**Kick-off: line-following robot kit**

Robotics clubs and first-time racers keep asking us for a line follower that is fast enough to compete and open enough to learn from. We will sell it as a kit or ready built, 1,000 a year, at a middle price for the hobby market.

**It must work with**
- The customers' three-cell lithium pack: 11.1 V, 800 mAh, 45.5 x 24.5 x 22.5 mm, 62 g, with a JST RCY power plug and a JST XH balance plug. It must charge without leaving the robot.
- The Arduino Nano that the clubs program (43.2 x 17.8 mm, pin rows 15.24 mm apart).

**On the track**
- Indoor, dry and dusty. Lines 15 to 20 mm wide, bends down to 100 mm radius, joints with steps up to 1 mm.
- Reach 3 m/s within 1 m of a standing start.
- Start by itself when a gate up to 500 mm ahead of the nose opens.
- Measure the travel of each side in steps of 20 mm or finer, so that a program can learn the track.

**Limits**
- 175 mm long, 140 mm wide, 50 mm high; 300 g ready to race.

**Abuse**
- A hand pressing down on the battery with 50 N.
- A push of 30 N toward the tail on whatever watches the gate.
- A wheel jammed for a minute under full command.
- A pack connected the wrong way round.

Buyers build it with small hand tools and do no soldering.

We are a small robotics shop. We can call on machining, printing, moulding, sheet work, cutting and circuit-board suppliers, and on the usual catalogues of hobby and machine parts.

# The design

## What the track asks of the drive

Reaching 3 m/s in 1 m takes 3²/(2 x 1) = 4.5 m/s². At 300 g that is 1.35 N at the floor, or 14 mN m per wheel on a 41 mm wheel. The tyres must also grip that hard, so the motors belong over the driven axle.

The other loads are the 50 N hand on the pack and the 30 N push on the gate sensor. Both far exceed the robot's own weight of under 3 N, so they size the structure.

## Layout: steer with the wheels that drive

| Choice | Alternative | At the brief's limits | Taken |
|---|---|---|---|
| Steering | Steered front axle with a servo | 116 mm wheelbase at 35° lock: 116/tan 35° = 166 mm radius, over the 100 mm bend | Two rear wheels with a motor each; it turns on the spot |
| Gearing | No gearbox | About 11 mN m per wheel; 3 m/s takes about 1.2 m | 3.24:1 |
| Gearing | 10:1 | 1,200 rpm on 11.1 V gives 2.6 m/s, unloaded | 3.24:1 |
| Chassis | 3 mm aluminium | 102 g against 45 g; the robot reaches 327 g | 3 mm acrylic |
| Nose support | One central ball | It wants the place of the line sensors | A ball at each end of the sensor bar |

One flat plate carries everything. The axle is at the rear, the line sensors at the nose and the pack between them. The sensors stand 126 mm ahead of the axle, which gives 126/3,000 = 42 ms of warning at 3 m/s.

The two ball casters sit 115.7 mm ahead of the axle and 93 mm apart. I chose two to keep the sensor bar level. Four contact points on a stiff plate can rock on a bad joint, and a tyre that lifts loses its drive. This stays open: if it happens on a 1 mm step, the nose support must be made to give.

## Grip before torque

I choose a bought 16 mm gearmotor: 12 V, 4,000 rpm, about 39 mN m at stall. On 11.1 V it stalls at 36 mN m and runs free at 3,700 rpm, or 7.9 m/s. At 3 m/s it still gives 36 x (1 - 3/7.9) = 22 mN m.

The centre of mass lies about 40 mm ahead of the axle, so the tyres carry about 65% of 270 g, or 1.7 N. With friction of 0.9 they slip at 1.55 N, or 16 mN m per wheel. Grip sets the limit, not the motor. The run to 3 m/s is then 0.27 x 3²/(2 x 1.55) = 0.78 m.

The motors lie end to end on the wheel axis. Their bodies take 75 mm of the 83 mm between the brackets.

The wheel is a catalogue part with a soft tread and a 1/2 inch hexagon bore. I make a hub to join it to the 3 mm shaft. Under the 50 N hand each wheel carries 8.9 N, and 0.9 N of the robot's weight. At the shaft's clip groove, 2.3 mm in diameter and 10 mm from the wheel's middle, that gives 9.8 x 10/1.19 = 82 MPa, which is low for hardened steel.

## Measuring travel where there is no room behind the motor

The rear ends of the two motor shafts are 5.6 mm apart, too close for an encoder on each. Instead, a small reflective sensor stands on each bracket and looks into the groove of the wheel core. Four infrared-bright marks there give 8 edges a turn, or π x 41/8 = 16 mm each. There is one channel per wheel, so direction comes from the motor command. A robot pushed backward by hand counts wrongly.

## Seeing the line and the gate

Eight sensors at 9.525 mm pitch span 67 mm. Any line wider than the pitch always covers at least one. Two 3 mm spacers put the bar's underside 5.7 mm above the track, with the sensors hanging below it.

The gate sensor is a bought 600 mm infrared type. It stands on a bent bracket, 20.3 mm above the plate, because the line bar's leads arch to about 13 mm in front of it.

## Keeping the plate whole

With 50 N on the pack, the axle takes 50 x 41/115.7 = 17.7 N. The weakest section is 68 mm ahead of the axle, where 35 mm of material still carries load between the inner side slots. If that strip takes the whole moment, the stress is 17.7 x 68/(35 x 3²/6) = 23 MPa. Acrylic breaks near 70 MPa, but the cut-outs have sharp corners that raise the local stress. This is the plate's weak spot: a corner that triples the 23 MPa reaches the breaking stress, so the corners must be rounded before the plate is tested.

## Pieces, materials and processes

| Piece | Material | Process, and what it asks |
|---|---|---|
| Chassis plate | Acrylic, 3 mm | Laser; one flat outline, no tool, no later finish |
| Bar spacers (2) | Acrylic, 3 mm | Laser |
| Motor brackets (2) | Aluminium 5052-H32, 2 mm | Laser, one bend, drill, tap, tumble, powder coat with masked threads |
| Sensor bracket | Steel S355, 1.5 mm | Laser, two bends, drill, tumble, powder coat |
| Hubs (2) | Aluminium 6061-T6 | Turn, mill the hexagon, drill and tap, tumble |
| Battery pads (3) | TPE, 60 Shore A, 3 mm | Knife-cut from adhesive-backed sheet |
| Carrier, line bar, encoder boards (2) | FR4 | Circuit-board supplier |
| Gearmotors, wheels, casters, gate sensor, Nano, connectors, screws | - | Bought |

At 1,000 a year, flat cutting and simple bends avoid mould tools and let us change an outline overnight.

## Power, jams and wrong plugs

The carrier board stands on 10 mm standoffs, so leads can pass beneath it. It holds a 5 A fuse, a pair of MOSFETs that block a reversed pack and open below 9.6 V, a 5 V regulator and two motor bridges. Each bridge limits its motor to 2 A. After about a second of jam the limit falls to 0.5 A. With 12 V/2 A = 6 ohm of winding, that leaves 0.5² x 6 = 1.5 W of heat.

The carrier's two screw terminals are for the motors only. A third one for the pack would be alike and unkeyed, and a pack wired to a motor terminal bypasses the fuse and the cut-off. An unfused pack can start a fire, so the power socket's lead comes soldered to the carrier, between the terminals.

## Nineteen leads and one strap

Ten leads run from the line bar through the sensor bracket's lower window, under the pack and up to the carrier. Three come from each encoder and three from the gate sensor, which fills the 19-pole header.

The pack rests on three firm pads beside the leads, under one hook-and-loop tie. The leads are 1.3 mm thick, so on 1.5 mm foam a hard press would put the pack on them. That can dent a cell and set it alight. The pads are therefore 3 mm thick, of solid TPE with a stiffness of about 3.6 MPa. If one pad alone takes the 50 N, on the 95 mm² that the plate's cut-outs leave under it, it gives 50/95/3.6 x 3 = 0.44 mm. Over the leads the pack spans 15.5 mm between pads. Taken as soft as rubber, at 10 MPa, it bows 0.15 mm in bending and 0.13 mm in shear. That leaves 3 - 1.3 - 0.44 - 0.28 = 1.0 mm.

The balance plug has a loop of lead and lifts out to the charger. A nylon tie would have to be cut at each change of pack, with a blade right beside soft cells; this one peels open by hand under the plate. The power plug is the only switch, and it hangs on its leads.

## Building and servicing

1. Build each drive aside: gearmotor and encoder board on the bracket, then hub, set screw, wheel and retaining ring.
2. Press the casters into the plate and screw the drives on from below.
3. Bolt on the line bar, then the gate sensor with its bracket.
4. Fit standoffs, carrier and Nano, then push on the leads.
5. Stick the pads down, lay the pack on them and tie it.

A wheel comes off with its ring alone. A whole drive comes off with six screws, once its leads are free.

## Check against the brief

| Target | Verdict |
|---|---|
| 175 x 140 x 50 mm | Met: 155 x 122 x 44 mm |
| 300 g | 270 g by estimate, 30 g under; the first robot must be weighed, as the carrier's chips aren't in the model |
| 3 m/s within 1 m | To be tested: 0.78 m if friction reaches 0.9 |
| 100 mm bends | To be tested: it turns on the spot, but the sensors lead the axle by 126 mm, more than the bend's radius, so the axle cuts the corner; the steering program must be worked out for this, and if the row still loses the line, the bar must move nearer the axle |
| 15 to 20 mm line | Met: 9.525 mm pitch |
| 1 mm steps | Clears them: lowest fixed point is the caster lip, about 2 mm up; the 9 mm balls' ride over a step at speed to be tested |
| Dusty track | To be tested: the gearbox is closed, but the caster cups and infrared sensors are open; a dusty run must show how often they need cleaning |
| Gate at 500 mm | To be tested on the real gate: 600 mm reach, sensor about 30 mm behind the nose |
| Travel steps of 20 mm | 16 mm by geometry; signal to be tested |
| 50 N on the battery | The pack stays 1.0 mm clear of the leads by the sum above; the plate, at 23 MPa before corner effects, to be tested once its corners are rounded |
| 30 N on the gate sensor | Bracket 30 x 23.4/(7.4 x 1.5²/6) = 253 MPa with the push at the sensor's top, against 355 MPa; the sensor's single screw in its plastic case to be tested |
| Jammed wheel, one minute | To be tested |
| Reversed pack | To be tested: the pack's only way in is the soldered lead, and the MOSFETs behind it block a reversed pack |
| Pack and Nano fit; charging in place | Met: drawn around the 45.5 x 24.5 x 22.5 mm pack and the Nano's 15.24 mm pin rows; both of the pack's plugs come free with the pack tied down |
| Hand tools, no soldering | Met: motors, encoder boards and carrier come with their leads soldered on; ring pliers needed |
| 1,000 a year | Met: no process needs a mould |
| Middle price | Not costed: needs suppliers' prices for 1,000 sets before release |

The sensor bracket's lower window ends 1.7 mm from a bend and may distort there. The first bent parts will show whether it matters; if it does, the window must move up.

design.py (build123d, millimetres) builds the pieces and their assembly, and ends with product, the parts list, where each made piece names the folder of its shop programs. Its other words: bodies: what moves as one, the first standing still; joins: how the copies of a body hold; joints: a tree, each at 0 in the pose drawn; flexible: thin and springy; couples: gears, screws, belts and cables; rolls: how it runs on the floor; cables: drawn only; order: each copy with the way it comes from, and how far; show: about six seconds of the product at work; along: threaded on before the wire is fixed; in_place: wound, tied or threaded where it sits; yearly: how many are made in a year; spec: the ratings, loads, sizes and flows of such a product; drives: what moves each axis. Part 1 of 2:

FILE: design.py
"""Line-following robot: two geared rear wheels, two ball casters and eight line sensors on one acrylic plate."""
import math

from build123d import *


# Places are given with the plate level: x toward the robot's left, the nose toward -y, the axle at y = 0.
SIDES = (1, -1)  # left, right
RAKE = 1.7  # the casters lift the nose by this angle
M16_TAP, M16_CLEAR, M2_TAP, M2_CLEAR, M3_TAP, M3_CLEAR = 1.6, 1.8, 2, 2.2, 3, 3.2
PITCH, PIN, PIN_HOLE = 2.54, 0.64, 1.0  # 0.1 inch headers with square pins
GRIP = 0.04  # how far a plug's contacts are sprung apart

# Wheel, bought whole: a tread moulded on a core that has the same deep groove in both faces
WHEEL_D, WHEEL_W, TREAD_EDGE_R = 41, 10, 1
AXLE_Z = WHEEL_D / 2
RIM_D, RIM_IN_D, BOSS_D, BOSS_W, BOSS_EDGE_R, WEB_W, WEB_R, CORE_DRAFT = 31.2, 26.8, 19.6, 8, 0.5, 2.6, 0.8, 2
KEY_H, KEY_W = 1, 2  # the rib that keys the tread
# The encoder reads four marks of infrared-bright ink on the inner groove's floor: 8 edges a turn, one for each 16 mm of track

# Hub
HEX_AF, HEX_PLAY, HEX_DRAFT = 12.7, 0.15, 0.5  # 1/2 inch hexagon hub
HUB_X, HUB_L, HUB_D, HUB_FLANGE_D, HUB_FLANGE_T, HUB_CHAMFER = 48.5, 12.4, 14.2, 15, 1, 0.3
HUB_STEP_D = 2.4  # the bore steps down, and the shaft's end stops on the step
HUB_END_D, RING_GROOVE_D, RING_GROOVE_W, RING_T, RING_PLAY = 12, 11.5, 1.1, 1, 0.15  # DIN 471, 12 mm
RING_D, RING_OFFSET, RING_LUG_R, RING_LUG_D, RING_EYE_D, RING_LUG_ANGLE, RING_TURN = 14.4, 0.35, 7.5, 3.1, 1.7, 28, 62
WHEEL_Z = HUB_FLANGE_T + BOSS_W / 2  # along the hub
RING_Z = WHEEL_Z + BOSS_W / 2 + RING_PLAY
SET_SCREW_L = 5

PLATE_T, PLATE_Z = 3, 6.3
DECK_Z = PLATE_Z + PLATE_T
PLATE_EDGE = [(0, -133.2), (3, -130.1), (9.2, -130.1), (10.3, -131.2), (10.3, -132.9), (11.5, -131.4), (23, -131.4), (28.8, -133.3), (37.7, -133.3),
              (44.7, -126.7), (53.4, -126.7), (60, -113.6), (60, -100.5), (56.2, -96.5), (50.6, -96.5), (45.4, -91.4), (45.4, -84.5), (41, -74),
              (41, -63.6), (45.4, -53), (45.4, -46), (50.6, -41), (56, -41), (60, -37), (60, -31), (56, -27.3), (50.6, -27.3), (45.4, -22),
              (45.4, 18.3), (42, 21.5), (35, 21.5), (30, 18), (15, 18), (11, 15.2), (1.8, 15.2), (0, 18)]
FLANK_X, FLANK_W, FLANK_TIP = (31.6, 39.2), 3.1, 3
FLANK_LINE = [(0, -46.2), (0, -53), (-4.5, -63.6), (-4.5, -74), (0, -84.5), (0, -91.4)]
EAR_Y = -34.2
EAR_SLOT = [(54.9, 0), (54.9, 0.8), (53.9, 1.8), (48.4, 1.8), (44.8, 5.4), (44.4, 7.5), (46.4, 7.1), (49.4, 4.1), (54.9, 4.1), (57.2, 1.8), (57.2, 0)]
VEE_Y, VEE_PITCH, VEE_COUNT = -49.8, 27.6, 2
VEE = [(0, 0), (7.8, 15.7), (6.2, 14.8), (4.8, 15.6), (0, 6)]
TAIL_ARROWS = [(5.2, 5, 4.4), (11, 3.7, 3.4)]
TIE_SLOT_Y, TIE_SLOT = (-57.5, -87.8), (13, 2.5)
NOSE_SLOTS, NOSE_SLOT_TIP = [(-118.8, 42, 4.2), (-125, 40, 3.6)], 2  # y, length, width
SPARE_HOLES = [(8.6, -17, 3.2), (24.5, -19, 3.2), (8.6, -68, 3.2), (24.5, -101.3, 3.2), (38.9, -101.3, 3.2),
               (47.4, -99.2, 2.7), (56.1, -109.6, 2.7), (51.8, -104.4, 6.2), (35, -126, 2.2)]
PAD_X, PAD = (17.5, 4, -17.5), (6, 20, 3)  # firm pads under the battery, beside the jumpers and well above them

# Motor bracket: heights from the plate's top
FACE_X = 41.5  # the gearbox's face, on the bracket's inner side
MB_T, MB_BEND_R, MB_BEND_W, MB_W, MB_H, MB_HUMP_R, MB_CORNER = 2, 2, 24.4, 32, 17.4, 8.7, 1.2
MB_SPINE_W, MB_LOBE_D, MB_LOBE_ROOT_R = 11, 5.4, 2  # the foot: a spine under the motor, with a round lobe to each screw
MB_AXIS = AXLE_Z - DECK_Z
MB_SCREW_X, MB_SCREW_PITCH, MB_SCREW_Y = 15.5, 11.2, 10  # tapped through the foot, four turns; the screws end flush
MB_SCREWS = [(MB_SCREW_X + k * MB_SCREW_PITCH, s * MB_SCREW_Y) for k in range(3) for s in SIDES]
ENCODER_Y, ENCODER_SCREW_H, WINDOW_H, WINDOW_D = 12, 14.6, 7.2, 5

# Gearmotor, bought whole and greased for life. Its gearbox
BOX_D, BOX_L, SLEEVE_WALL, SPIGOT_PLAY, BOX_CHAMFER = 16, 10.5, 0.5, 0.06, 0.5
PLATE_RIM, FRONT_T, MIDDLE_T, REAR_T, POST_L = 1.5, 2.5, 1.4, 2, 1.8
SLEEVE_L, PILLAR_L = BOX_L - 2 * PLATE_RIM, BOX_L - FRONT_T - MIDDLE_T - POST_L - REAR_T
MIDDLE_Z = REAR_T + POST_L - BOX_L
SPIGOT_D = BOX_D - 2 * SLEEVE_WALL - SPIGOT_PLAY
FACE_SCREW_R = 5.5  # 16 mm gearmotor face: two M2 holes 11 apart
PILLAR_D, PILLAR_R, PILLAR_ANGLE, SINK_D, BOX_SCREW_L, BOX_SCREW_HEAD = 3, 5.7, 80, 3.2, 10, 3
DOWEL_D, DOWEL_L = 2.4, 0.6  # each end of a pillar is a hollow dowel, which lines the three plates up
MODULE, PINION_TEETH, GEAR_TEETH, SHIFT, BACKLASH, PRESSURE_ANGLE = 0.3, 10, 18, 0.25, 0.03, 20
STAGE = GEAR_TEETH / PINION_TEETH  # two stages: 13,000 rpm at the motor, 4,000 at the wheel
LAY_R, LAY_ANGLE = MODULE * (PINION_TEETH + GEAR_TEETH) / 2, 135
PINION_D = MODULE * (PINION_TEETH + 2 + 2 * SHIFT)
RUN, END_PLAY, LEAD_IN = 0.04, 0.1, 0.15
LAY_BORE, LAY_JOURNAL_L, LAY_GEAR_W = 2, 1.9, POST_L - 2 * END_PLAY
LAY_PINION_W = MIDDLE_T + PILLAR_L
LAY_Z = REAR_T + END_PLAY - BOX_L
SHAFT_D, SHAFT_OUT, SHAFT_FLAT, SHAFT_FLAT_L, SHAFT_SEAT_D, OUTPUT_GEAR_W = 3, 16.5, 1, 9, 2.5, PILLAR_L - 2 * END_PLAY
# The output shaft runs in two oil-filled sintered bushes, one on each side of its gear.
BUSH_D, BUSH_L, PILOT_D, PILOT_L, PILOT_PLAY = 4.5, FRONT_T, 6, 2, 0.2
TAIL_D, TAIL_BUSH_D = 2, 3.2
SHAFT_SHOULDER = -BUSH_L - END_PLAY
CLIP_D, CLIP_T, CLIP_GROOVE_D, CLIP_GROOVE_W = 6, 0.6, 2.3, 0.65  # DIN 6799
CLIP_Z = PILOT_L + 0.05
HUB_BORE_L = FACE_X + SHAFT_OUT - HUB_X

# Its motor, size 050
MOTOR_D, MOTOR_FLATS, MOTOR_L, MOTOR_TURN, CAN_WALL, CAN_FACE, CAP_L = 15.5, 12, 27, 45, 0.6, 1.6, 2.5
MOTOR_BOSS_D, MOTOR_BOSS_L, MOTOR_SHAFT_D, MOTOR_SCREW_R, MOTOR_SCREW_L = 4, 1.2, 1.5, 4.5, 4
MOTOR_PINION_Z, MOTOR_PINION_W = REAR_T + END_PLAY, LAY_GEAR_W
ROTOR_D, STACK_Z, STACK_L, AIR_GAP, COMMUTATOR_D, COMMUTATOR_L = 9.4, -4.5, 13, 0.3, 3, 4
TAB_R, TAB_W, TAB_T, TAB_L = 5.5, 1.8, 0.4, 2.2
CAP_EDGE_R, CAP_NOTCH = 0.4, (4.5, 1, 1.5)

# Sensor bracket: heights from the plate's top, depths from the web's front face
SB_Y, SB_T, SB_BEND_R, SB_W, SB_H = -107, 1.5, 1.5, 35, 20.3
SB_FOOT = [(17.5, -3.2), (10.7, -10.4), (9.8, -8.4), (6.5, -7.4), (6.5, -3.8), (0, -3.8)]
SB_SHELF = [(17.5, 12.8), (7.8, 3.1), (6.2, 3.1), (6.2, 12.8), (0, 12.8)]  # the notches end where the bend begins
SB_SCREW_X, SB_SCREW_Y, SB_HEX_X, SB_HEX_Y, SB_HEX_AF = 10, -4.8, 14.7, 6.2, 2.8
SB_WINDOWS = [(6.3, 27.6, 3.2, 1.6), (14, 14, 3.2, 4)]  # height, length, width, tip
SB_DIAMOND_X, SB_DIAMOND_H, SB_DIAMOND = (11.7, 15.3), 13.9, (1.6, 3.2)
SB_ARROW_X, SB_ARROW_H, SB_ARROW = 13.5, 11.5, (2, 2)

# Gate sensor
GATE, GATE_Y, GATE_EDGE_R, GATE_FRONT_R, GATE_WALL = (12, 8.6, 9.4), 6.3, 0.9, 0.4, 0.9
GATE_WINDOW, GATE_WINDOW_X, GATE_WINDOW_Z = (1.9, 2.1), (-4, 1.6), (2.9, 6.4)
GATE_BOSS_D, GATE_BOSS_H, GATE_SCREW_D, GATE_SCREW_L, GATE_SCREW_X, GATE_BOARD_Y = 4, 6, 2.2, 6.5, -1.2, 2.2
GATE_LEAD_X, GATE_LEAD_Z, TWIST_R, TWIST_TURNS = (1, 2.5, 4), 4.4, 0.85, 1

# Casters
CASTER_X, CASTER_Y, CASTER_D, CASTER_WALL, CASTER_PROUD = 46.5, -115.7, 12.5, 0.8, 4.9
CASTER_FLANGE_D, CASTER_FLANGE_T, CUP_D, CUP_LIP_D, CUP_LIP, BALL_D, BALL_PLAY = 13.4, 1, 11.2, 10, 2.4, 9, 0.1
BARB_H, BARB_W, BARB_BACK, BARB_RAMP = 0.3, 1.2, 0.5, 2  # two opposite barbs snap over the plate
CASTER_HOLE_D = 12.7  # it leaves the tube room to go oval while the barbs pass
BALL_Z = AXLE_Z + (BALL_D / 2 - AXLE_Z + CASTER_Y * math.sin(math.radians(RAKE))) / math.cos(math.radians(RAKE))

# Line bar: its own z points to the floor, and its own x to the robot's right
BAR, BAR_Y, BAR_SCREW_X, BAR_SCREW_Y = (75, 12.7, 1.2), -122, 35, 3.8
SENSOR_PITCH, SENSOR_COUNT, SENSOR_Y = 9.525, 8, -3.8
BAR_HEADER_X, BAR_HEADER_Y, BAR_PINS, BAR_SPARE_PIN = 1.5 * PITCH, 2.6, 11, 8
BAR_SPARE_HOLES = [(-20.4, BAR_SCREW_Y), (-16, BAR_SCREW_Y)]
BAR_TEST_HOLE, BAR_TEST_Y = 0.7, 5
BAR_TEST_X = [-31.2 + k * PITCH for k in range(4)] + [(k - 3.5) * PITCH for k in range(8)] + [28.5, 28.5 + PITCH]
SPACER_D, SPACER_T = 7, 3
BAR_Z = PLATE_Z - SPACER_T

# Encoder board: its origin is its screw. Its sensor, 2 high, looks into the wheel's groove, 5.5 from the floor
ENCODER, ENCODER_TOP, ENCODER_SENSOR_Y, LEAD_HOLE = (7.6, 12.7, 1.2), 2.6, -4.4, 0.6
ENCODER_PADS = [(x, WINDOW_H - ENCODER_SCREW_H + y) for x, y in ((0.9, -1.1), (0, 0.4), (-0.9, -1.1))]  # ground, 5 V, signal

CARRIER, CARRIER_Y, CARRIER_CORNER_R, CARRIER_SCREW_X, CARRIER_SCREW_Y = (59, 38, 1.6), -34.5, 5, 25.5, 8.5
CARRIER_SCREWS = [(s * CARRIER_SCREW_X, t * CARRIER_SCREW_Y) for s in SIDES for t in SIDES]
STANDOFF_L, STANDOFF_AF = 10, 4.7
CARRIER_Z = DECK_Z + STANDOFF_L
CARRIER_TOP = CARRIER_Z + CARRIER[2]
TERMINAL, TERMINAL_X, TERMINAL_Y, TERMINAL_PITCH, TERMINAL_HOLE, TERMINAL_ENTRY_Z = (7, 7, 8.6), (18.8, -18.8), 14, 3.5, 1.2, 3
HEADER_Y, HEADER_PINS, HEADER_H, PIN_UP, PIN_DOWN = -13.8, 19, 2.5, 6, 3
SOCKET_H, RADIO_X, RADIO_PINS = 8.5, 25.3, 4
HOUSING_W, HOUSING_L, HOUSING_CUP = 2.44, 12, 1.5
CONTACT_W, CONTACT_Z = 1.5, 0.8  # the crimped contact in each housing
NANO, NANO_PINS, NANO_ROWS = (43.2, 17.8, 1.6), 15, 15.24  # Arduino Nano
NANO_Z = CARRIER_TOP + SOCKET_H + HEADER_H
USB, USB_X, CHIP, CHIP_X, RESET, RESET_X, ICSP_X = (9, 7.7, 3.9), -19, (7, 7, 1.1), -5, (3.6, 6, 1.8), 5.2, 19  # USB Mini-B
RESONATOR, RESONATOR_AT = (3.2, 1.3, 0.9), (0.5, 4.5, 0)
NANO_LAMPS = [(x, y) for x in (8.6, 11.6) for y in (-3.3, -1.1, 1.1, 3.3)]

# Battery, tie and plugs
PACK, PACK_Y, PACK_CROWN, PACK_EDGE_R, PACK_END_R = (45.5, 24.5, 22.5), -74.7, 1.3, 2, 1.3
WRAP_T, PACK_WINDOW, PACK_CELLS = 0.3, (20.5, 17, 5), 3
PACK_Z = DECK_Z + PAD[2]
FILAMENT_W, FILAMENT_H, FILAMENT_PITCH, FILAMENT_COUNT = 0.3, 0.15, 1.9, 10
PACK_LEAD_Y, PACK_LEAD_Z = -66.5, (30, 27.8)
TIE_X, TIE_W, TIE_T, TIE_LAP = 5.4, 10, 1.5, 24  # hook-and-loop, beside the jumpers
JST_SOCKET, JST_PLUG, JST_DEPTH, JST_PITCH = (6.6, 4, 19.4), (5.4, 2.8, 13), 7.5, 2.5  # JST RCY
JST_KEY = (2.4, 0.5, 9)
JST_AT, JST_AXIS, JST_ACROSS = (34.6, -41.6, 26), (0.1, 1, 0.22), (-0.64, 0, 0.77)
# The balance plug lies beside the pack, its mouth toward the nose, on a loop of lead 40 mm long or more. It lifts out to the charger.
BALANCE, BALANCE_X, BALANCE_Y = (12.3, 4, 7.6), -30, -58  # JST XH, four poles
BALANCE_LEAD_Y, BALANCE_LEAD_Z, BALANCE_LOOP_Y = -71, 17.6, -47.5
JUMPER_D, MOTOR_LEAD_D, POWER_LEAD_D, BALANCE_LEAD_D = 1.3, 1.6, 1.8, 1

UP = (Align.CENTER, Align.CENTER, Align.MIN)
DOWN = (Align.CENTER, Align.CENTER, Align.MAX)


def polar(r, angle):
    return r * math.cos(math.radians(angle)), r * math.sin(math.radians(angle))


def opposite(r, angle):
    return [polar(r, angle), polar(r, angle + 180)]


def row(count, pitch=PITCH):
    return [(k - (count - 1) / 2) * pitch for k in range(count)]


def symmetric(half):
    """A half outline, closed by its mirror image in x."""
    return half + [(-x, y) for x, y in reversed(half) if x]


def polygon(points):
    """A face through the points, whichever way round they run."""
    area = sum(a[0] * b[1] - b[0] * a[1] for a, b in zip(points, points[1:] + points[:1]))
    return Face(Wire.make_polygon(points if area > 0 else points[::-1]))


def pointed_slot(y, length, width, tip):
    return symmetric([(length / 2 - tip, y - width / 2), (length / 2, y), (length / 2 - tip, y + width / 2)])


def plate_sketch():
    with BuildSketch() as plate:
        add(polygon(symmetric(PLATE_EDGE)))
        cuts = [pointed_slot(*slot, NOSE_SLOT_TIP) for slot in NOSE_SLOTS]
        cuts += [[(x, y + VEE_Y - k * VEE_PITCH) for x, y in symmetric(VEE)] for k in range(VEE_COUNT)]
        cuts += [[(-w / 2, y), (w / 2, y), (0, y + l)] for y, w, l in TAIL_ARROWS]
        for s in SIDES:
            cuts.append([(s * x, EAR_Y + y) for x, y in EAR_SLOT[1:-1] + [(x, -y) for x, y in EAR_SLOT[-2:0:-1]]])
            for x0 in FLANK_X:
                outer, inner = ([(s * (x0 + x + t * FLANK_W / 2), y) for x, y in FLANK_LINE] for t in SIDES)
                cuts.append([(s * x0, FLANK_LINE[0][1] + FLANK_TIP), *outer, (s * x0, FLANK_LINE[-1][1] - FLANK_TIP), *inner[::-1]])
        for cut in cuts:
            add(polygon(cut), mode=Mode.SUBTRACT)
        with Locations([(TIE_X, y) for y in TIE_SLOT_Y]):
            SlotOverall(*TIE_SLOT, mode=Mode.SUBTRACT)
        holes = SPARE_HOLES + [(x, y, M3_CLEAR) for x, y in MB_SCREWS]
        holes += [(CARRIER_SCREW_X, CARRIER_Y + t * CARRIER_SCREW_Y, M3_CLEAR) for t in SIDES]
        holes += [(SB_SCREW_X, SB_Y + SB_SCREW_Y, M3_CLEAR), (BAR_SCREW_X, BAR_Y + BAR_SCREW_Y, M2_CLEAR), (CASTER_X, CASTER_Y, CASTER_HOLE_D)]
        for x, y, d in holes:
            with Locations((x, y), (-x, y)):
                Circle(d / 2, mode=Mode.SUBTRACT)
    return plate.sketch


def make_chassis_plate():
    with BuildPart() as plate:
        extrude(plate_sketch(), amount=PLATE_T)
    return plate.part


def make_bar_spacer():
    with BuildPart() as spacer:
        Cylinder(SPACER_D / 2, SPACER_T, align=UP)
        Hole(M2_CLEAR / 2)
    return spacer.part


def make_battery_pad():
    with BuildPart() as pad:
        with BuildSketch():
            RectangleRounded(PAD[0], PAD[1], 1)
        extrude(amount=PAD[2])
    return pad.part


def motor_foot_sketch():
    """It ends where the bend begins."""
    bars = sorted({x - FACE_X for x, y in MB_SCREWS})
    with BuildSketch() as foot:
        with Locations((bars[0], 0)):
            Rectangle(-bars[0], MB_SPINE_W, align=(Align.MIN, Align.CENTER))
        with Locations([(x, 0) for x in bars]):
            SlotCenterToCenter(2 * MB_SCREW_Y, MB_LOBE_D, rotation=90)
        with Locations((bars[-1], 0)):
            Rectangle(-bars[-1], MB_BEND_W, align=(Align.MIN, Align.CENTER))
        with Locations((-MB_BEND_R, 0)):
            Rectangle(MB_W, MB_W, align=(Align.MIN, Align.CENTER), mode=Mode.SUBTRACT)
        fillet([v for v in foot.vertices() if math.isclose(abs(v.Y), MB_SPINE_W / 2)], MB_LOBE_ROOT_R)
    return foot.sketch


def motor_wall_sketch():
    """The upright as it leaves the laser: across, and up from the plate."""
    root = MB_T + MB_BEND_R
    with BuildSketch() as wall:
        with Locations((0, root)):
            Rectangle(MB_W, MB_H - root, align=(Align.CENTER, Align.MIN))
        chamfer(wall.vertices().group_by(Axis.Y)[-1], MB_CORNER)
        with Locations((0, MB_AXIS)):
            Circle(MB_HUMP_R)
        with Locations((0, root)):
            Rectangle(MB_W, MB_H, align=(Align.CENTER, Align.MAX), mode=Mode.SUBTRACT)
        with Locations((0, MB_AXIS)):
            Circle((PILOT_D + PILOT_PLAY) / 2, mode=Mode.SUBTRACT)
        with Locations([(s * x, h) for s in SIDES for x, h in ((FACE_SCREW_R, MB_AXIS), (ENCODER_Y, ENCODER_SCREW_H))]):
            Circle(M2_CLEAR / 2, mode=Mode.SUBTRACT)
    return wall.sketch


def bend_sketch(centre, radius, thickness, quadrant):
    """A quarter ring: the section of a bend."""
    with BuildSketch() as bend:
        with Locations(centre):
            Circle(radius + thickness)
            Circle(radius, mode=Mode.SUBTRACT)
            Rectangle(10, 10, align=tuple(Align.MIN if q > 0 else Align.MAX for q in quadrant), mode=Mode.INTERSECT)
    return bend.sketch


def make_motor_bracket():
    with BuildPart() as bracket:
        extrude(motor_foot_sketch(), amount=MB_T)
        extrude(Plane.XZ * bend_sketch((-MB_BEND_R, MB_T + MB_BEND_R), MB_BEND_R, MB_T, (1, -1)), amount=MB_BEND_W / 2, both=True)
        extrude(Plane.YZ * motor_wall_sketch(), amount=MB_T, dir=(1, 0, 0))
        with BuildSketch(Plane.YZ):
            with Locations([(s * ENCODER_Y, WINDOW_H) for s in SIDES]):
                Circle(WINDOW_D / 2)
        extrude(amount=MB_T, both=True, mode=Mode.SUBTRACT)
        with Locations([(x - FACE_X, y, MB_T) for x, y in MB_SCREWS]):
            Hole(M3_TAP / 2, MB_T)
    return bracket.part


def sensor_foot_sketch():
    with BuildSketch() as foot:
        add(polygon(symmetric([(SB_W / 2, -SB_BEND_R), *SB_FOOT])))
    return foot.sketch


def sensor_web_sketch():
    with BuildSketch() as web:
        with Locations((0, SB_H / 2)):
            Rectangle(SB_W, SB_H - 2 * (SB_T + SB_BEND_R))
        cuts = [pointed_slot(*window) for window in SB_WINDOWS]
        (w, h), (arrow_w, arrow_h) = SB_DIAMOND, SB_ARROW
        for s in SIDES:
            cuts += [[(s * x + u, SB_DIAMOND_H + v) for u, v in symmetric([(0, -h / 2), (w / 2, 0), (0, h / 2)])] for x in SB_DIAMOND_X]
            cuts.append([(s * SB_ARROW_X + u, SB_ARROW_H + v) for u, v in symmetric([(0, -arrow_h), (arrow_w / 2, 0)])])
        for cut in cuts:
            add(polygon(cut), mode=Mode.SUBTRACT)
    return web.sketch


def sensor_shelf_sketch():
    with BuildSketch() as shelf:
        add(polygon(symmetric([(SB_W / 2, SB_T + SB_BEND_R), *SB_SHELF])))
        with Locations([(s * SB_HEX_X, SB_HEX_Y) for s in SIDES]):
            RegularPolygon(SB_HEX_AF / 2, 6, major_radius=False, rotation=30, mode=Mode.SUBTRACT)
        with Locations((GATE_SCREW_X, GATE_Y)):
            Circle(GATE_SCREW_D / 2 + 0.1, mode=Mode.SUBTRACT)
    return shelf.sketch


def make_sensor_bracket():
    root = SB_T + SB_BEND_R
    with BuildPart() as bracket:
        extrude(sensor_foot_sketch(), amount=SB_T)
        extrude(Plane.YZ * bend_sketch((-SB_BEND_R, root), SB_BEND_R, SB_T, (1, -1)), amount=SB_W / 2, both=True)
        extrude(Plane.XZ * sensor_web_sketch(), amount=SB_T, dir=(0, 1, 0))
        extrude(Plane.YZ * bend_sketch((root, SB_H - root), SB_BEND_R, SB_T, (-1, 1)), amount=SB_W / 2, both=True)
        extrude(Plane.XY.offset(SB_H - SB_T) * sensor_shelf_sketch(), amount=SB_T)
        with Locations([(s * SB_SCREW_X, SB_SCREW_Y, SB_T) for s in SIDES]):
            Hole(M3_CLEAR / 2, SB_T)
    return bracket.part


def rims(part, radius):
    return part.edges().filter_by(GeomType.CIRCLE).filter_by(lambda e: abs(e.radius - radius) < 1e-4).sort_by(Axis.Z)


def make_hub():
    with BuildPart() as hub:
        Cylinder(HUB_D / 2, RING_Z, align=UP)
        chamfer(rims(hub, HUB_D / 2)[-1], HUB_CHAMFER)
        with BuildSketch():
            RegularPolygon(HEX_AF / 2, 6, major_radius=False)
        extrude(amount=HUB_L, mode=Mode.INTERSECT)
        Cylinder(HUB_END_D / 2, HUB_L, align=UP)
        Cylinder(HUB_FLANGE_D / 2, HUB_FLANGE_T, align=UP)
        with BuildSketch(Plane.XY.offset(RING_Z)):
            Circle(HUB_D)
            Circle(RING_GROOVE_D / 2, mode=Mode.SUBTRACT)
        extrude(amount=RING_GROOVE_W, mode=Mode.SUBTRACT)
        Hole(HUB_STEP_D / 2)
        Cylinder(SHAFT_D / 2, HUB_BORE_L, align=UP, mode=Mode.SUBTRACT)
        chamfer([rims(hub, HUB_END_D / 2)[-1], rims(hub, HUB_STEP_D / 2)[-1], rims(hub, HUB_FLANGE_D / 2)[0], rims(hub, SHAFT_D / 2)[0]], HUB_CHAMFER)
        with BuildSketch(Plane.XZ):
            with Locations((0, WHEEL_Z)):
                Circle(M3_TAP / 2)
        extrude(amount=-HUB_D, mode=Mode.SUBTRACT)
    return hub.part


def board(size, holes, corner=0, centre=(0, 0)):
    with BuildPart() as pcb:
        with BuildSketch() as plan:
            with Locations(centre):
                Rectangle(size[0], size[1])
            if corner:
                fillet(plan.vertices(), corner)
            for d, places in holes:
                with Locations(places):
                    Circle(d / 2, mode=Mode.SUBTRACT)
        extrude(amount=size[2])
    return pcb.part


def make_carrier_board():
    pins = [(x, s * NANO_ROWS / 2) for x in row(NANO_PINS) for s in SIDES] + [(x, HEADER_Y) for x in row(HEADER_PINS)] + [(RADIO_X, y) for y in row(RADIO_PINS)]
    terminals = [(x + u, TERMINAL_Y) for x in (*TERMINAL_X, 0) for u in row(2, TERMINAL_PITCH)]  # the power lead is soldered in the middle
    return board(CARRIER, [(M3_CLEAR, CARRIER_SCREWS), (PIN_HOLE, pins), (TERMINAL_HOLE, terminals)], CARRIER_CORNER_R)


def make_line_bar():
    screws = [(s * BAR_SCREW_X, BAR_SCREW_Y) for s in SIDES]
    pins = [(BAR_HEADER_X + x, BAR_HEADER_Y) for x in row(BAR_PINS)]
    return board(BAR, [(M2_CLEAR, screws + BAR_SPARE_HOLES), (PIN_HOLE, pins), (BAR_TEST_HOLE, [(x, BAR_TEST_Y) for x in BAR_TEST_X])])


def make_encoder_board():
    return board(ENCODER, [(M2_CLEAR, [(0, 0)]), (LEAD_HOLE, ENCODER_PADS)], centre=(0, ENCODER_TOP - ENCODER[1] / 2))


# Bought parts


def make_wheel_core():
    slope = math.tan(math.radians(CORE_DRAFT))
    half = [(RIM_D / 2 + KEY_H, 0), (RIM_D / 2 + KEY_H - slope * KEY_W / 2, KEY_W / 2), (RIM_D / 2 + slope * (WHEEL_W - KEY_W) / 2, KEY_W / 2),
            (RIM_D / 2, WHEEL_W / 2), (RIM_IN_D / 2, WHEEL_W / 2), (RIM_IN_D / 2 - slope * (WHEEL_W - WEB_W) / 2, WEB_W / 2),
            (BOSS_D / 2 + slope * (BOSS_W - WEB_W) / 2, WEB_W / 2), (BOSS_D / 2, BOSS_W / 2), (0, BOSS_W / 2)]
    with BuildPart() as core:
        with BuildSketch(Plane.XZ) as section:
            add(polygon(half + [(r, -z) for r, z in half[:0:-1]]))
            fillet([v for v in section.vertices() if 0 < v.X <= BOSS_D / 2 + 1e-6], BOSS_EDGE_R)
            fillet([v for v in section.vertices() if math.isclose(abs(v.Y), WEB_W / 2)], WEB_R)
            fillet([v for v in section.vertices() if math.isclose(abs(v.Y), KEY_W / 2)], KEY_H / 3)
        revolve(axis=Axis.Z)
        for s in SIDES:
            with BuildSketch():
                RegularPolygon((HEX_AF + HEX_PLAY) / 2, 6, major_radius=False)
            extrude(amount=s * WHEEL_W, taper=-HEX_DRAFT, mode=Mode.SUBTRACT)
    return core.part


def make_tyre():
    core = make_wheel_core()
    with BuildPart() as tyre:
        Cylinder(WHEEL_D / 2, WHEEL_W)
        fillet(rims(tyre, WHEEL_D / 2), TREAD_EDGE_R)
        Hole(RIM_D / 2 - 1)
        add(core, mode=Mode.SUBTRACT)
    return tyre.part


def gear_sketch(teeth, shift):
    """Involute teeth, the first on +x."""
    pitch_r, alpha = MODULE * teeth / 2, math.radians(PRESSURE_ANGLE)
    base_r, root_r, tip_r = pitch_r * math.cos(alpha), pitch_r - MODULE * (1.25 - shift), pitch_r + MODULE * (1 + shift)

    def half_angle(r):
        roll = math.acos(min(base_r / r, 1))
        thickness = MODULE * (math.pi / 2 + 2 * shift * math.tan(alpha)) - BACKLASH
        return math.degrees(thickness / 2 / pitch_r + math.tan(alpha) - alpha - math.tan(roll) + roll)

    flank = (base_r, (base_r + tip_r) / 2, tip_r)
    with BuildSketch() as gear:
        with BuildLine():
            for k in range(teeth):
                angle, foot = 360 * k / teeth, half_angle(base_r)
                for s in SIDES:
                    Line(polar(root_r, angle + s * foot), polar(base_r, angle + s * foot))
                    ThreePointArc([polar(r, angle + s * half_angle(r)) for r in flank])
                ThreePointArc([polar(tip_r, angle + s * half_angle(tip_r)) for s in (-1, 0, 1)])
                ThreePointArc([polar(root_r, angle + a) for a in (foot, 180 / teeth, 360 / teeth - foot)])
        make_face()
    return gear.sketch


def make_front_plate():
    with BuildPart() as plate:
        Cylinder(BOX_D / 2, PLATE_RIM, align=DOWN)
        Cylinder(SPIGOT_D / 2, FRONT_T, align=DOWN)
        chamfer(rims(plate, BOX_D / 2)[-1], BOX_CHAMFER)
        chamfer(rims(plate, SPIGOT_D / 2)[0], LEAD_IN)
        Hole(BUSH_D / 2)
        with Locations(polar(LAY_R, LAY_ANGLE)):
            Hole(LAY_BORE / 2)
        chamfer(rims(plate, LAY_BORE / 2)[0], LEAD_IN)
        with Locations(opposite(FACE_SCREW_R, 0)):
            Hole(M2_TAP / 2)
        with Locations(opposite(PILLAR_R, PILLAR_ANGLE)):
            CounterSinkHole(M16_CLEAR / 2, SINK_D / 2, counter_sink_angle=90)
            with Locations((0, 0, -FRONT_T)):
                Cylinder(DOWEL_D / 2, DOWEL_L + END_PLAY, align=UP, mode=Mode.SUBTRACT)
    return plate.part


def make_middle_plate():
    with BuildPart() as plate:
        Cylinder(SPIGOT_D / 2, MIDDLE_T, align=UP)
        Hole(TAIL_BUSH_D / 2)
        with Locations(polar(LAY_R, LAY_ANGLE)):
            Hole(PINION_D / 2 + 2 * END_PLAY)
        with Locations(opposite(PILLAR_R, PILLAR_ANGLE)):
            Hole(DOWEL_D / 2)
    return plate.part


def make_rear_plate():
    with BuildPart() as plate:
        Cylinder(BOX_D / 2, PLATE_RIM, align=UP)
        Cylinder(SPIGOT_D / 2, REAR_T, align=UP)
        chamfer(rims(plate, SPIGOT_D / 2)[-1], LEAD_IN)
        with Locations([(x, y, REAR_T + POST_L) for x, y in opposite(PILLAR_R, PILLAR_ANGLE)]):
            Cylinder(PILLAR_D / 2, POST_L, align=DOWN)
            CounterBoreHole(M16_TAP / 2, DOWEL_D / 2, DOWEL_L + END_PLAY)
        Hole(MOTOR_BOSS_D / 2)
        with Locations(polar(LAY_R, LAY_ANGLE)):
            Hole(LAY_BORE / 2)
        with Locations(opposite(MOTOR_SCREW_R, MOTOR_TURN)):
            Hole(M16_CLEAR / 2)
    return plate.part


def make_gearbox_sleeve():
    with BuildPart() as sleeve:
        Cylinder(BOX_D / 2, SLEEVE_L, align=UP)
        Hole(BOX_D / 2 - SLEEVE_WALL)
    return sleeve.part


def make_pillar():
    with BuildPart() as pillar:
        Cylinder(PILLAR_D / 2, PILLAR_L, align=UP)
        with Locations((0, 0, -MIDDLE_T - DOWEL_L)):
            Cylinder(DOWEL_D / 2, MIDDLE_T + PILLAR_L + 2 * DOWEL_L, align=UP)
        Hole(M16_CLEAR / 2)
    return pillar.part


def make_bush():
    with BuildPart() as bush:
        Cylinder(PILOT_D / 2, PILOT_L, align=UP)
        Cylinder(BUSH_D / 2, BUSH_L, align=DOWN)
        chamfer([rims(bush, BUSH_D / 2)[0], rims(bush, PILOT_D / 2)[-1]], LEAD_IN)
        Hole(SHAFT_D / 2)
    return bush.part


def make_tail_bush():
    with BuildPart() as bush:
        Cylinder(TAIL_BUSH_D / 2, MIDDLE_T, align=UP)
        Hole(TAIL_D / 2)
    return bush.part


def make_lay_shaft():
    """The second pinion, cut on its own shaft; z = 0 is where the lay gear's seat begins."""
    with BuildPart() as shaft:
        with Locations((0, 0, -LAY_JOURNAL_L)):
            Cylinder((LAY_BORE - RUN) / 2, LAY_GEAR_W + LAY_PINION_W + 2 * LAY_JOURNAL_L, align=UP)
        chamfer(rims(shaft, (LAY_BORE - RUN) / 2), LEAD_IN)
        Cylinder(LAY_BORE / 2, LAY_GEAR_W, align=UP)
        extrude(Plane.XY.offset(LAY_GEAR_W) * gear_sketch(PINION_TEETH, SHIFT), amount=LAY_PINION_W, dir=(0, 0, 1))
    return shaft.part


def spur_gear(teeth, shift, width, bore):
    with BuildPart() as gear:
        extrude(gear_sketch(teeth, shift), amount=width, dir=(0, 0, 1))
        Hole(bore / 2)
    return gear.part


def make_lay_gear():
    return spur_gear(GEAR_TEETH, -SHIFT, LAY_GEAR_W, LAY_BORE)


def make_output_gear():
    return spur_gear(GEAR_TEETH, -SHIFT, OUTPUT_GEAR_W, SHAFT_SEAT_D)


def make_output_shaft():
    with BuildPart() as shaft:
        with Locations((0, 0, SHAFT_SHOULDER)):
            Cylinder((SHAFT_D - RUN) / 2, SHAFT_OUT - SHAFT_SHOULDER, align=UP)
            Cylinder(SHAFT_SEAT_D / 2, OUTPUT_GEAR_W, align=DOWN)
            Cylinder((TAIL_D - RUN) / 2, OUTPUT_GEAR_W + MIDDLE_T, align=DOWN)
        ends = shaft.edges().filter_by(GeomType.CIRCLE).sort_by(Axis.Z)
        chamfer([ends[0], ends[-1]], LEAD_IN)
        with BuildSketch(Plane.XY.offset(CLIP_Z)):
            Circle(SHAFT_D)
            Circle(CLIP_GROOVE_D / 2, mode=Mode.SUBTRACT)
        extrude(amount=CLIP_GROOVE_W, mode=Mode.SUBTRACT)
        with Locations((0, SHAFT_FLAT, SHAFT_OUT)):
            Box(SHAFT_D, SHAFT_D, SHAFT_FLAT_L, align=(Align.CENTER, Align.MIN, Align.MAX), mode=Mode.SUBTRACT)
    return shaft.part


def can_sketch(inset=0):
    with BuildSketch() as section:
        Circle(MOTOR_D / 2 - inset)
        Rectangle(MOTOR_D, MOTOR_FLATS - 2 * inset, mode=Mode.INTERSECT)
    return section.sketch


def make_motor_can():
    with BuildPart() as can:
        extrude(can_sketch(), amount=CAP_L - MOTOR_L)
        extrude(Plane.XY.offset(-CAN_FACE) * can_sketch(CAN_WALL), amount=-MOTOR_L, mode=Mode.SUBTRACT)
        Cylinder((MOTOR_BOSS_D - RUN) / 2, MOTOR_BOSS_L, align=UP)
        Hole((MOTOR_SHAFT_D + RUN) / 2)
        with Locations(opposite(MOTOR_SCREW_R, 0)):
            Hole(M16_TAP / 2, CAN_FACE)
    return can.part


def make_motor_magnet():
    with BuildPart() as magnet:
        with BuildSketch(Plane.XY.offset(STACK_Z)):
            Circle(MOTOR_D / 2 - CAN_WALL)
            Circle(ROTOR_D / 2 + AIR_GAP, mode=Mode.SUBTRACT)
            Rectangle(MOTOR_D, ROTOR_D - 1, align=(Align.MIN, Align.CENTER), mode=Mode.INTERSECT)
        extrude(amount=-STACK_L)
    return magnet.part


def make_motor_cap():
    with BuildPart() as cap:
        extrude(Plane.XY.offset(-MOTOR_L) * can_sketch(), amount=CAP_L)
        fillet(cap.edges().group_by(Axis.Z)[0], CAP_EDGE_R)
        with Locations([(x, y, -MOTOR_L) for x, y in opposite(MOTOR_FLATS / 2, 90)]):
            Box(*CAP_NOTCH, align=UP, mode=Mode.SUBTRACT)
        with Locations((0, 0, -MOTOR_L)):
            Cylinder(MOTOR_BOSS_D / 2, MOTOR_BOSS_L, align=DOWN)
            with Locations(opposite(TAB_R, 0)):
                Box(TAB_T, TAB_W, CAP_L, align=UP, mode=Mode.SUBTRACT)
        Hole((MOTOR_SHAFT_D + RUN) / 2)
    return cap.part


def make_motor_brush():
    """Solder tab, spring arm and carbon in one."""
    with BuildPart() as brush:
        with Locations((TAB_R, 0, -MOTOR_L - TAB_L)):
            Box(TAB_T, TAB_W, TAB_L + CAP_L + 2.5, align=UP)
        with Locations((TAB_R, 0, CAP_L + 1 - MOTOR_L)):
            Box(TAB_R - COMMUTATOR_D / 2, TAB_W, 1.5, align=(Align.MAX, Align.CENTER, Align.MIN))
    return brush.part


def make_motor_rotor():
    with BuildPart() as rotor:
        with Locations((0, 0, -MOTOR_L - MOTOR_BOSS_L)):
            Cylinder(MOTOR_SHAFT_D / 2, MOTOR_L + MOTOR_BOSS_L + MOTOR_PINION_Z + MOTOR_PINION_W, align=UP)
        with BuildSketch(Plane.XY.offset(STACK_Z)):
            Circle(ROTOR_D / 2)
            with PolarLocations(ROTOR_D / 2, 3):
                Rectangle(2, 1.2, mode=Mode.SUBTRACT)
        extrude(amount=-STACK_L)
        with Locations((0, 0, STACK_Z - STACK_L / 2)):
            Cylinder(ROTOR_D / 2 - 1.2, STACK_L + 4)  # windings
        with Locations((0, 0, CAP_L + END_PLAY - MOTOR_L)):
            Cylinder(COMMUTATOR_D / 2, COMMUTATOR_L, align=UP)
    return rotor.part


def make_motor_pinion():
    return spur_gear(PINION_TEETH, SHIFT, MOTOR_PINION_W, MOTOR_SHAFT_D)


def make_caster_housing():
    """z = 0 is the ball's centre."""
    seat, deck, top, bore = PLATE_Z - BALL_Z, DECK_Z - BALL_Z, DECK_Z + CASTER_PROUD - BALL_Z, CASTER_D / 2 - CASTER_WALL
    section = [(0, -CUP_LIP), (CUP_LIP_D / 2, -CUP_LIP), (CUP_D / 2 - 0.2, 0), (CUP_D / 2, seat - CASTER_FLANGE_T), (CASTER_FLANGE_D / 2, seat - CASTER_FLANGE_T),
               (CASTER_FLANGE_D / 2, seat), (CASTER_D / 2, seat),
               (CASTER_D / 2, top - 0.3), (CASTER_D / 2 - 0.3, top), (bore, top), (bore, seat + 0.3), (0, seat + 0.3)]
    tip = deck + BARB_BACK + BARB_RAMP
    barb = [(bore, deck), (CASTER_D / 2, deck), (CASTER_D / 2 + BARB_H, deck + BARB_BACK), (CASTER_D / 2, tip), (bore, tip)]
    with BuildPart() as housing:
        revolve(Plane.XZ * polygon(section), Axis.Z)
        for s in SIDES:
            extrude(Plane.XZ * polygon([(s * r, z) for r, z in barb]), amount=BARB_W / 2, both=True)
        Sphere((BALL_D + BALL_PLAY) / 2, mode=Mode.SUBTRACT)
    return housing.part


def make_caster_ball():
    with BuildPart() as ball:
        Sphere(BALL_D / 2)
    return ball.part


def make_retaining_ring():
    """Its gap lies on +x."""
    with BuildPart() as ring:
        with BuildSketch():
            with Locations((-RING_OFFSET, 0)):
                Circle(RING_D / 2)
            add(polygon([(0, 0), polar(RING_D, -RING_LUG_ANGLE), polar(RING_D, RING_LUG_ANGLE)]), mode=Mode.SUBTRACT)
            lugs = [polar(RING_LUG_R, s * RING_LUG_ANGLE) for s in SIDES]
            for s, lug in zip(SIDES, lugs):
                with Locations(polar(RING_LUG_R - 1, s * RING_LUG_ANGLE)):
                    SlotCenterToCenter(2, RING_LUG_D, rotation=s * RING_LUG_ANGLE)
                with Locations(lug):
                    Circle(RING_EYE_D / 2, mode=Mode.SUBTRACT)
            Circle(RING_GROOVE_D / 2, mode=Mode.SUBTRACT)
        extrude(amount=RING_T)
    return ring.part


def make_e_clip():
    """It opens toward +x."""
    with BuildPart() as clip:
        with BuildSketch():
            Circle(CLIP_D / 2)
            Circle(CLIP_GROOVE_D / 2, mode=Mode.SUBTRACT)
            Rectangle(CLIP_D, 0.85 * CLIP_GROOVE_D, align=(Align.MIN, Align.CENTER), mode=Mode.SUBTRACT)
        extrude(amount=CLIP_T)
    return clip.part


def cross_recess(span, depth):
    """Two wings that slope down from z = 0."""
    with BuildPart() as recess:
        for plane in (Plane.XZ, Plane.YZ):
            extrude(plane * polygon(symmetric([(span / 6, -depth), (span / 2, 0)])), amount=span / 8, both=True)
    return recess.part


def pan_screw(d, length, head_d, head_h):
    recess = cross_recess(0.6 * head_d, 0.7 * head_h)
    with BuildPart() as screw:
        Cylinder(head_d / 2, head_h, align=UP)
        fillet(rims(screw, head_d / 2)[-1], 0.55 * head_h)
        Cylinder(d / 2, length, align=DOWN)
        chamfer(rims(screw, d / 2)[0], 0.12 * d)
        with Locations((0, 0, head_h)):
            add(recess, mode=Mode.SUBTRACT)
    return screw.part


def make_box_screw():
    recess = cross_recess(M16_TAP, 0.8)
    with BuildPart() as screw:
        Cone(M16_TAP / 2, BOX_SCREW_HEAD / 2, (BOX_SCREW_HEAD - M16_TAP) / 2, align=DOWN)
        Cylinder(M16_TAP / 2, BOX_SCREW_L, align=DOWN)
        add(recess, mode=Mode.SUBTRACT)
    return screw.part


def make_set_screw():
    with BuildPart() as screw:
        Cylinder(M3_TAP / 2, SET_SCREW_L, align=DOWN)
        chamfer(rims(screw, M3_TAP / 2)[0], 0.36)
        with BuildSketch():
            RegularPolygon(0.75, 6, major_radius=False)
        extrude(amount=-2, mode=Mode.SUBTRACT)
    return screw.part


def hexagon_nut(d, flats, height):
    with BuildPart() as nut:
        Cylinder(flats * 0.58, height, align=UP)
        chamfer(rims(nut, flats * 0.58), flats * 0.08)
        with BuildSketch():
            RegularPolygon(flats / 2, 6, major_radius=False)
        extrude(amount=height, mode=Mode.INTERSECT)
        Hole(d / 2)
    return nut.part


def make_screw_terminal():
    """The wires go in from +y."""
    w, d, h = TERMINAL
    poles = row(2, TERMINAL_PITCH)
    with BuildPart() as terminal:
        extrude(Plane.YZ * polygon(symmetric([(d / 2, 0), (d / 2, 0.6 * h), (d / 2 - 1.1, h)])), amount=w / 2, both=True)
        with Locations([(x, 0, h) for x in poles]):
            Cylinder(1.35, 2.4, align=DOWN, mode=Mode.SUBTRACT)
            Box(0.5, 2.6, 3, align=DOWN, mode=Mode.SUBTRACT)
        with Locations([(x, d / 2, TERMINAL_ENTRY_Z) for x in poles]):
            Box(2.5, 4.5, 3, align=(Align.CENTER, Align.MAX, Align.CENTER), mode=Mode.SUBTRACT)
        with Locations([(x, 0) for x in poles]):
            Cylinder(0.45, PIN_DOWN, align=DOWN)
    return terminal.part


def pin_header(count):
    with BuildPart() as header:
        Box(count * PITCH, PITCH, HEADER_H, align=UP)
        with Locations([(x, 0) for x in row(count)]):
            Box(PIN, PIN, HEADER_H, align=UP, mode=Mode.SUBTRACT)
    return header.part


def socket_strip(count):
    with BuildPart() as socket:
        Box(count * PITCH, PITCH, SOCKET_H, align=UP)
        with Locations([(x, 0, SOCKET_H) for x in row(count)]):
            Box(PIN, PIN - GRIP, PIN_UP + 0.5, align=DOWN, mode=Mode.SUBTRACT)
            Box(1.7, 1.7, 0.8, align=DOWN, mode=Mode.SUBTRACT)
        with Locations([(x, 0) for x in row(count)]):
            Box(PIN, PIN, PIN_DOWN, align=DOWN)
    return socket.part


def make_jumper_housing():
    with BuildPart() as housing:
        Box(HOUSING_W, HOUSING_W, HOUSING_L, align=UP)
        Box(PIN_HOLE, PIN_HOLE, CONTACT_Z, align=UP, mode=Mode.SUBTRACT)
        with Locations((0, 0, CONTACT_Z)):
            Box(CONTACT_W, CONTACT_W, HOUSING_L, align=UP, mode=Mode.SUBTRACT)
        with Locations((0, 0, HOUSING_L)):
            Box(1.8, 1.8, HOUSING_CUP, align=DOWN, mode=Mode.SUBTRACT)
        with Locations((0, HOUSING_W / 2, HOUSING_L / 2)):
            Box(1.4, 0.6, 4, mode=Mode.SUBTRACT)  # the contact's latch
    return housing.part

def make_jumper_contact():
    """A sprung box for the pin, and the crimp above it."""
    with BuildPart() as contact:
        with Locations((0, 0, CONTACT_Z)):
            Box(CONTACT_W, CONTACT_W, HOUSING_L - HOUSING_CUP - CONTACT_Z, align=UP)
        Box(PIN, PIN - GRIP, PIN_UP + 0.5, align=UP, mode=Mode.SUBTRACT)
    return contact.part


def make_nano_board():
    corners = [(s * (NANO[0] / 2 - 1.3), t * NANO_ROWS / 2) for s in SIDES for t in SIDES]
    return board(NANO, [(1.6, corners), (PIN_HOLE, [(x, s * NANO_ROWS / 2) for x in row(NANO_PINS) for s in SIDES])])


def make_nano_strip():
    with BuildPart() as strip:
        Box(NANO_PINS * PITCH, PITCH, HEADER_H, align=DOWN)
        with Locations([(x, 0) for x in row(NANO_PINS)]):
            Box(PIN, PIN, HEADER_H + PIN_UP, align=DOWN)
    return strip.part


def make_nano_pin():
    """A pin's end in its cone of solder."""
    with BuildPart() as pin:
        Cylinder(PIN_HOLE / 2, NANO[2], align=DOWN)
        Cone(0.85, 0.4, 0.7, align=UP)
        Box(PIN, PIN, 1.4, align=UP)
    return pin.part


def make_nano_usb():
    l, w, h = USB
    mouth = symmetric([(w / 2 - 1.1, 0.4), (w / 2 - 1.1, 1.3), (w / 2 - 0.4, 2), (w / 2 - 0.4, h - 0.4)])
    with BuildPart() as usb:
        Box(l, w, h, align=UP)
        fillet(usb.edges().filter_by(Axis.X).group_by(Axis.Z)[-1], 0.5)
        extrude(Plane.YZ.offset(-l / 2) * polygon(mouth), amount=6, dir=(1, 0, 0), mode=Mode.SUBTRACT)
        with Locations((0, 0, h / 2 + 0.4)):
            Box(l - 2, 4.6, 1)  # tongue
        with Locations([(-1.6, y, h) for y in (-2.4, -1.2, 1.2, 2.4)]):
            Box(4, 0.45, 0.5, mode=Mode.SUBTRACT)
        with Locations((2.8, 0, h)):
            Box(1.2, 3.6, 1, mode=Mode.SUBTRACT)
        with Locations([(x, 0) for x in (-1, 3.4)]):
            Box(1.8, w + 2, 0.4, align=UP)
        with Locations([(l / 2, y) for y in row(5, 0.8)]):
            Box(3, 0.35, 0.4, align=UP)
    return usb.part


def make_nano_chip():
    with BuildPart() as chip:
        Box(*CHIP, align=UP)
        chamfer(chip.edges().group_by(Axis.Z)[-1], 0.2)
    return chip.part


def make_nano_leads():
    """The processor's lead frame, TQFP-32."""
    with BuildPart() as leads:
        with BuildSketch():
            Rectangle(CHIP[0] + 0.2, CHIP[1] + 0.2)
            with PolarLocations(CHIP[0] / 2 + 0.5, 4):
                with Locations([(0, y) for y in row(8, 0.8)]):
                    Rectangle(1.2, 0.4)
            Rectangle(CHIP[0], CHIP[1], mode=Mode.SUBTRACT)
        extrude(amount=0.5)
    return leads.part


def make_nano_reset():
    with BuildPart() as switch:
        Box(*RESET, align=UP)
        Box(0.8, RESET[1] + 2.4, 0.4, align=UP)
        Box(1.4, 2.8, RESET[2] + 0.8, align=UP)
    return switch.part


def block(*size):
    with BuildPart() as part:
        Box(*size, align=UP)
    return part.part


def make_nano_icsp():
    with BuildPart() as base:
        Box(2 * PITCH, 3 * PITCH, HEADER_H, align=UP)
        chamfer(base.edges().filter_by(Axis.Z), 0.4)
    return base.part


def make_gate_case():
    """It looks toward -y."""
    w, d, h = GATE
    with BuildPart() as case:
        Box(w, d, h, align=UP)
        fillet(case.edges().filter_by(Axis.Y), GATE_EDGE_R)
        fillet(case.faces().sort_by(Axis.Y)[0].edges(), GATE_FRONT_R)
        with Locations((0, 0, GATE_WALL)):
            Box(w - 2 * GATE_WALL, d - 2 * GATE_WALL, h - 2 * GATE_WALL, align=UP, mode=Mode.SUBTRACT)
        with Locations((GATE_SCREW_X, 0)):
            Cylinder(GATE_BOSS_D / 2, GATE_BOSS_H, align=UP)
            Cylinder(0.8 * GATE_SCREW_D / 2, GATE_BOSS_H, align=UP, mode=Mode.SUBTRACT)
        with BuildSketch(Plane.XZ.offset(d / 2)):
            with Locations([(x, z) for x in GATE_WINDOW_X for z in GATE_WINDOW_Z]):
                Rectangle(*GATE_WINDOW)
        extrude(amount=-GATE_WALL, mode=Mode.SUBTRACT)
        with BuildSketch(Plane.XZ.offset(-d / 2)):
            with Locations((GATE_LEAD_X[1], GATE_LEAD_Z)):
                SlotOverall(5, 2.2)
        extrude(amount=GATE_WALL, mode=Mode.SUBTRACT)
    return case.part


def make_gate_optics():
    """Its board, with two emitters and two receivers behind the windows."""
    w, d, h = GATE
    with BuildPart() as optics:
        with Locations((0, GATE_BOARD_Y, GATE_WALL)):
            Box(w - 2 * GATE_WALL, 0.8, h - 2 * GATE_WALL, align=(Align.CENTER, Align.MIN, Align.MIN))
        with BuildSketch(Plane.XZ.offset(-GATE_BOARD_Y)):
            with Locations([(x, z) for x in GATE_WINDOW_X for z in GATE_WINDOW_Z]):
                Circle(0.75)
        extrude(amount=GATE_BOARD_Y + d / 2 - GATE_WALL)
    return optics.part


def pack_sketch(inset):
    """Across the pack: the pouch cells swell its top."""
    w, h = PACK[1] / 2 - inset, PACK[2] / 2 - inset
    with BuildSketch() as section:
        with BuildLine():
            Polyline((-w, h - PACK_CROWN), (-w, -h), (w, -h), (w, h - PACK_CROWN))
            ThreePointArc((w, h - PACK_CROWN), (0, h), (-w, h - PACK_CROWN))
        make_face()
        fillet(section.vertices(), PACK_EDGE_R - inset)
    return section.sketch


def pack_body(inset):
    with BuildPart() as body:
        extrude(Plane.YZ * pack_sketch(inset), amount=PACK[0] / 2 - inset, both=True)
        fillet(body.faces().filter_by(Axis.X).edges(), PACK_END_R - inset)
    return body.part


def make_battery_sleeve():
    outside, inside = pack_body(0), pack_body(WRAP_T)
    with BuildPart() as sleeve:
        add(outside)
        add(inside, mode=Mode.SUBTRACT)
        with BuildSketch(Plane.YZ):
            with Locations((0, -PACK_CROWN / 2)):
                RectangleRounded(*PACK_WINDOW)
        extrude(amount=PACK[0], both=True, mode=Mode.SUBTRACT)
    return sleeve.part


def make_battery_cells():
    """Three pouch cells, bound by filament tape that shows at the ends."""
    inside = pack_body(WRAP_T)
    with BuildPart() as cells:
        add(inside)
        with Locations([(0, 0, z) for z in row(PACK_CELLS - 1, PACK[2] / PACK_CELLS)]):
            Box(PACK[0] - 6, PACK[1], 0.3, mode=Mode.SUBTRACT)
        with BuildSketch(Plane.YZ) as filaments:
            with Locations((0, -PACK_CROWN / 2)):
                with GridLocations(FILAMENT_PITCH, 0, FILAMENT_COUNT, 1):
                    Rectangle(FILAMENT_W, PACK[2])
                RectangleRounded(*(size - WRAP_T for size in PACK_WINDOW), mode=Mode.INTERSECT)
        for s in SIDES:
            extrude(Pos(s * (PACK[0] / 2 - WRAP_T), 0, 0) * Plane.YZ.location * filaments.sketch_local, amount=FILAMENT_H, dir=(s, 0, 0))
    return cells.part


def make_cable_tie():
    """Drawn tight over the pack, through both slots, and closed on itself under the plate; its origin is under the pack's middle."""
    front, rear, top = -PACK[1] / 2, PACK[1] / 2, PACK_Z + PACK[2] - DECK_Z
    rear_slot, shoulder = TIE_SLOT_Y[0] - TIE_SLOT[1] / 2 - PACK_Y, top - PACK_CROWN
    with BuildSketch() as hollow:
        with BuildLine():
            Polyline((front, shoulder), (front, -PLATE_T), (rear_slot, -PLATE_T), (rear_slot, 0), (rear, shoulder - PACK_EDGE_R - 1), (rear, shoulder))
            ThreePointArc((rear, shoulder), (0, top), (front, shoulder))
        make_face()
        fillet(hollow.vertices().group_by(Axis.Y)[-1], PACK_EDGE_R)
    with BuildPart() as tie:
        with BuildSketch(Plane.YZ):
            add(hollow.sketch)
            offset(amount=TIE_T)
            with Locations(((front + rear_slot) / 2, -PLATE_T)):
                Rectangle(TIE_LAP, 2 * TIE_T, align=(Align.CENTER, Align.MAX))
            add(hollow.sketch, mode=Mode.SUBTRACT)
        extrude(amount=TIE_W / 2, both=True)
    return tie.part


def make_balance_plug():
    """Its leads enter at z = 0, and its mouth is at the top."""
    poles = [(x, 0) for x in row(PACK_CELLS + 1, JST_PITCH)]
    with BuildPart() as plug:
        Box(*BALANCE, align=UP)
        with Locations(poles):
            Box(1.8, 1.8, 2, align=UP, mode=Mode.SUBTRACT)
        with Locations([(x, y, BALANCE[2]) for x, y in poles]):
            Box(PIN_HOLE, PIN_HOLE, 4, align=DOWN, mode=Mode.SUBTRACT)
    return plug.part


def make_power_socket():
    """Its mouth is at z = 0, and its leads leave at the top."""
    w, h, l = JST_SOCKET
    with BuildPart() as socket:
        Box(w, h, l, align=UP)
        chamfer(socket.edges().filter_by(Axis.Z), 0.3)
        with Locations([(s * w / 2, 0, l) for s in SIDES]):
            Box(2 * JST_KEY[1], JST_KEY[0], JST_KEY[2], align=DOWN)
        Box(JST_PLUG[0], JST_PLUG[1] - GRIP, JST_DEPTH, align=UP, mode=Mode.SUBTRACT)
        with Locations([(x, 0, l) for x in row(2, JST_PITCH)]):
            Box(2.1, 2.1, 2, align=DOWN, mode=Mode.SUBTRACT)
    return socket.part


def make_power_plug():
    w, h, l = JST_PLUG
    with BuildPart() as plug:
        Box(w, h, l, align=UP)
        Box(w + 1, h + 0.8, 2, align=UP)
        with Locations([(x, 0) for x in row(2, JST_PITCH)]):
            Box(2.1, 2.1, 2, align=UP, mode=Mode.SUBTRACT)
    return plug.part


# Places

STANCE = Pos(0, 0, AXLE_Z) * Rot(-RAKE, 0, 0) * Pos(0, 0, -AXLE_Z)
DRIVES = [STANCE * Location(Plane((s * FACE_X, 0, AXLE_Z), x_dir=(0, s, 0), z_dir=(s, 0, 0))) for s in SIDES]
MOTORS = [drive * Location((0, 0, -BOX_L), MOTOR_TURN) for drive in DRIVES]
LAYS = [drive * Location((*polar(LAY_R, LAY_ANGLE), LAY_Z), LAY_ANGLE + 180) for drive in DRIVES]
HUBS = [drive * Pos(0, 0, HUB_X - FACE_X) for drive in DRIVES]
ENCODERS = [drive * Pos(-s * ENCODER_Y, ENCODER_SCREW_H - MB_AXIS, MB_T) for s, drive in zip(SIDES, DRIVES)]
FLIP = Rot(0, 180, 0)
BAR_PLACE = STANCE * Pos(0, BAR_Y, BAR_Z) * FLIP
ON_CARRIER = STANCE * Pos(0, CARRIER_Y, CARRIER_TOP)
ON_NANO = STANCE * Pos(0, CARRIER_Y, NANO_Z + NANO[2])
GATE_PLACE = STANCE * Pos(0, SB_Y + GATE_Y, DECK_Z + SB_H)
JST_PLANE = Plane(JST_AT, x_dir=Vector(JST_AXIS).cross(Vector(JST_ACROSS)).cross(Vector(JST_AXIS)), z_dir=JST_AXIS)
BAR_JUMPER_X = [-BAR_HEADER_X - x for k, x in enumerate(row(BAR_PINS)) if k != BAR_SPARE_PIN][::-1]
CARRIER_JUMPER_X = row(HEADER_PINS)
JUMPERS = [STANCE * Pos(x, BAR_Y + BAR_HEADER_Y, BAR_Z + HEADER_H) for x in BAR_JUMPER_X] + [ON_CARRIER * Pos(x, HEADER_Y, HEADER_H) for x in CARRIER_JUMPER_X]
JUMPER_PINS = [f"Bar pin-{k + 1}" for k in reversed(range(BAR_PINS)) if k != BAR_SPARE_PIN] + [f"Sensor pin-{k + 1}" for k in range(HEADER_PINS)]


def at(x, y, z, turn=0):
    return STANCE * Location((x, y, z), turn)


def point(*xyz, place=STANCE):
    return [round(v, 4) for v in (place * Pos(*xyz)).position]


def way(*xyz, place=STANCE):
    return [round(v, 6) for v in ((place * Pos(*xyz)).position - place.position).normalized()]
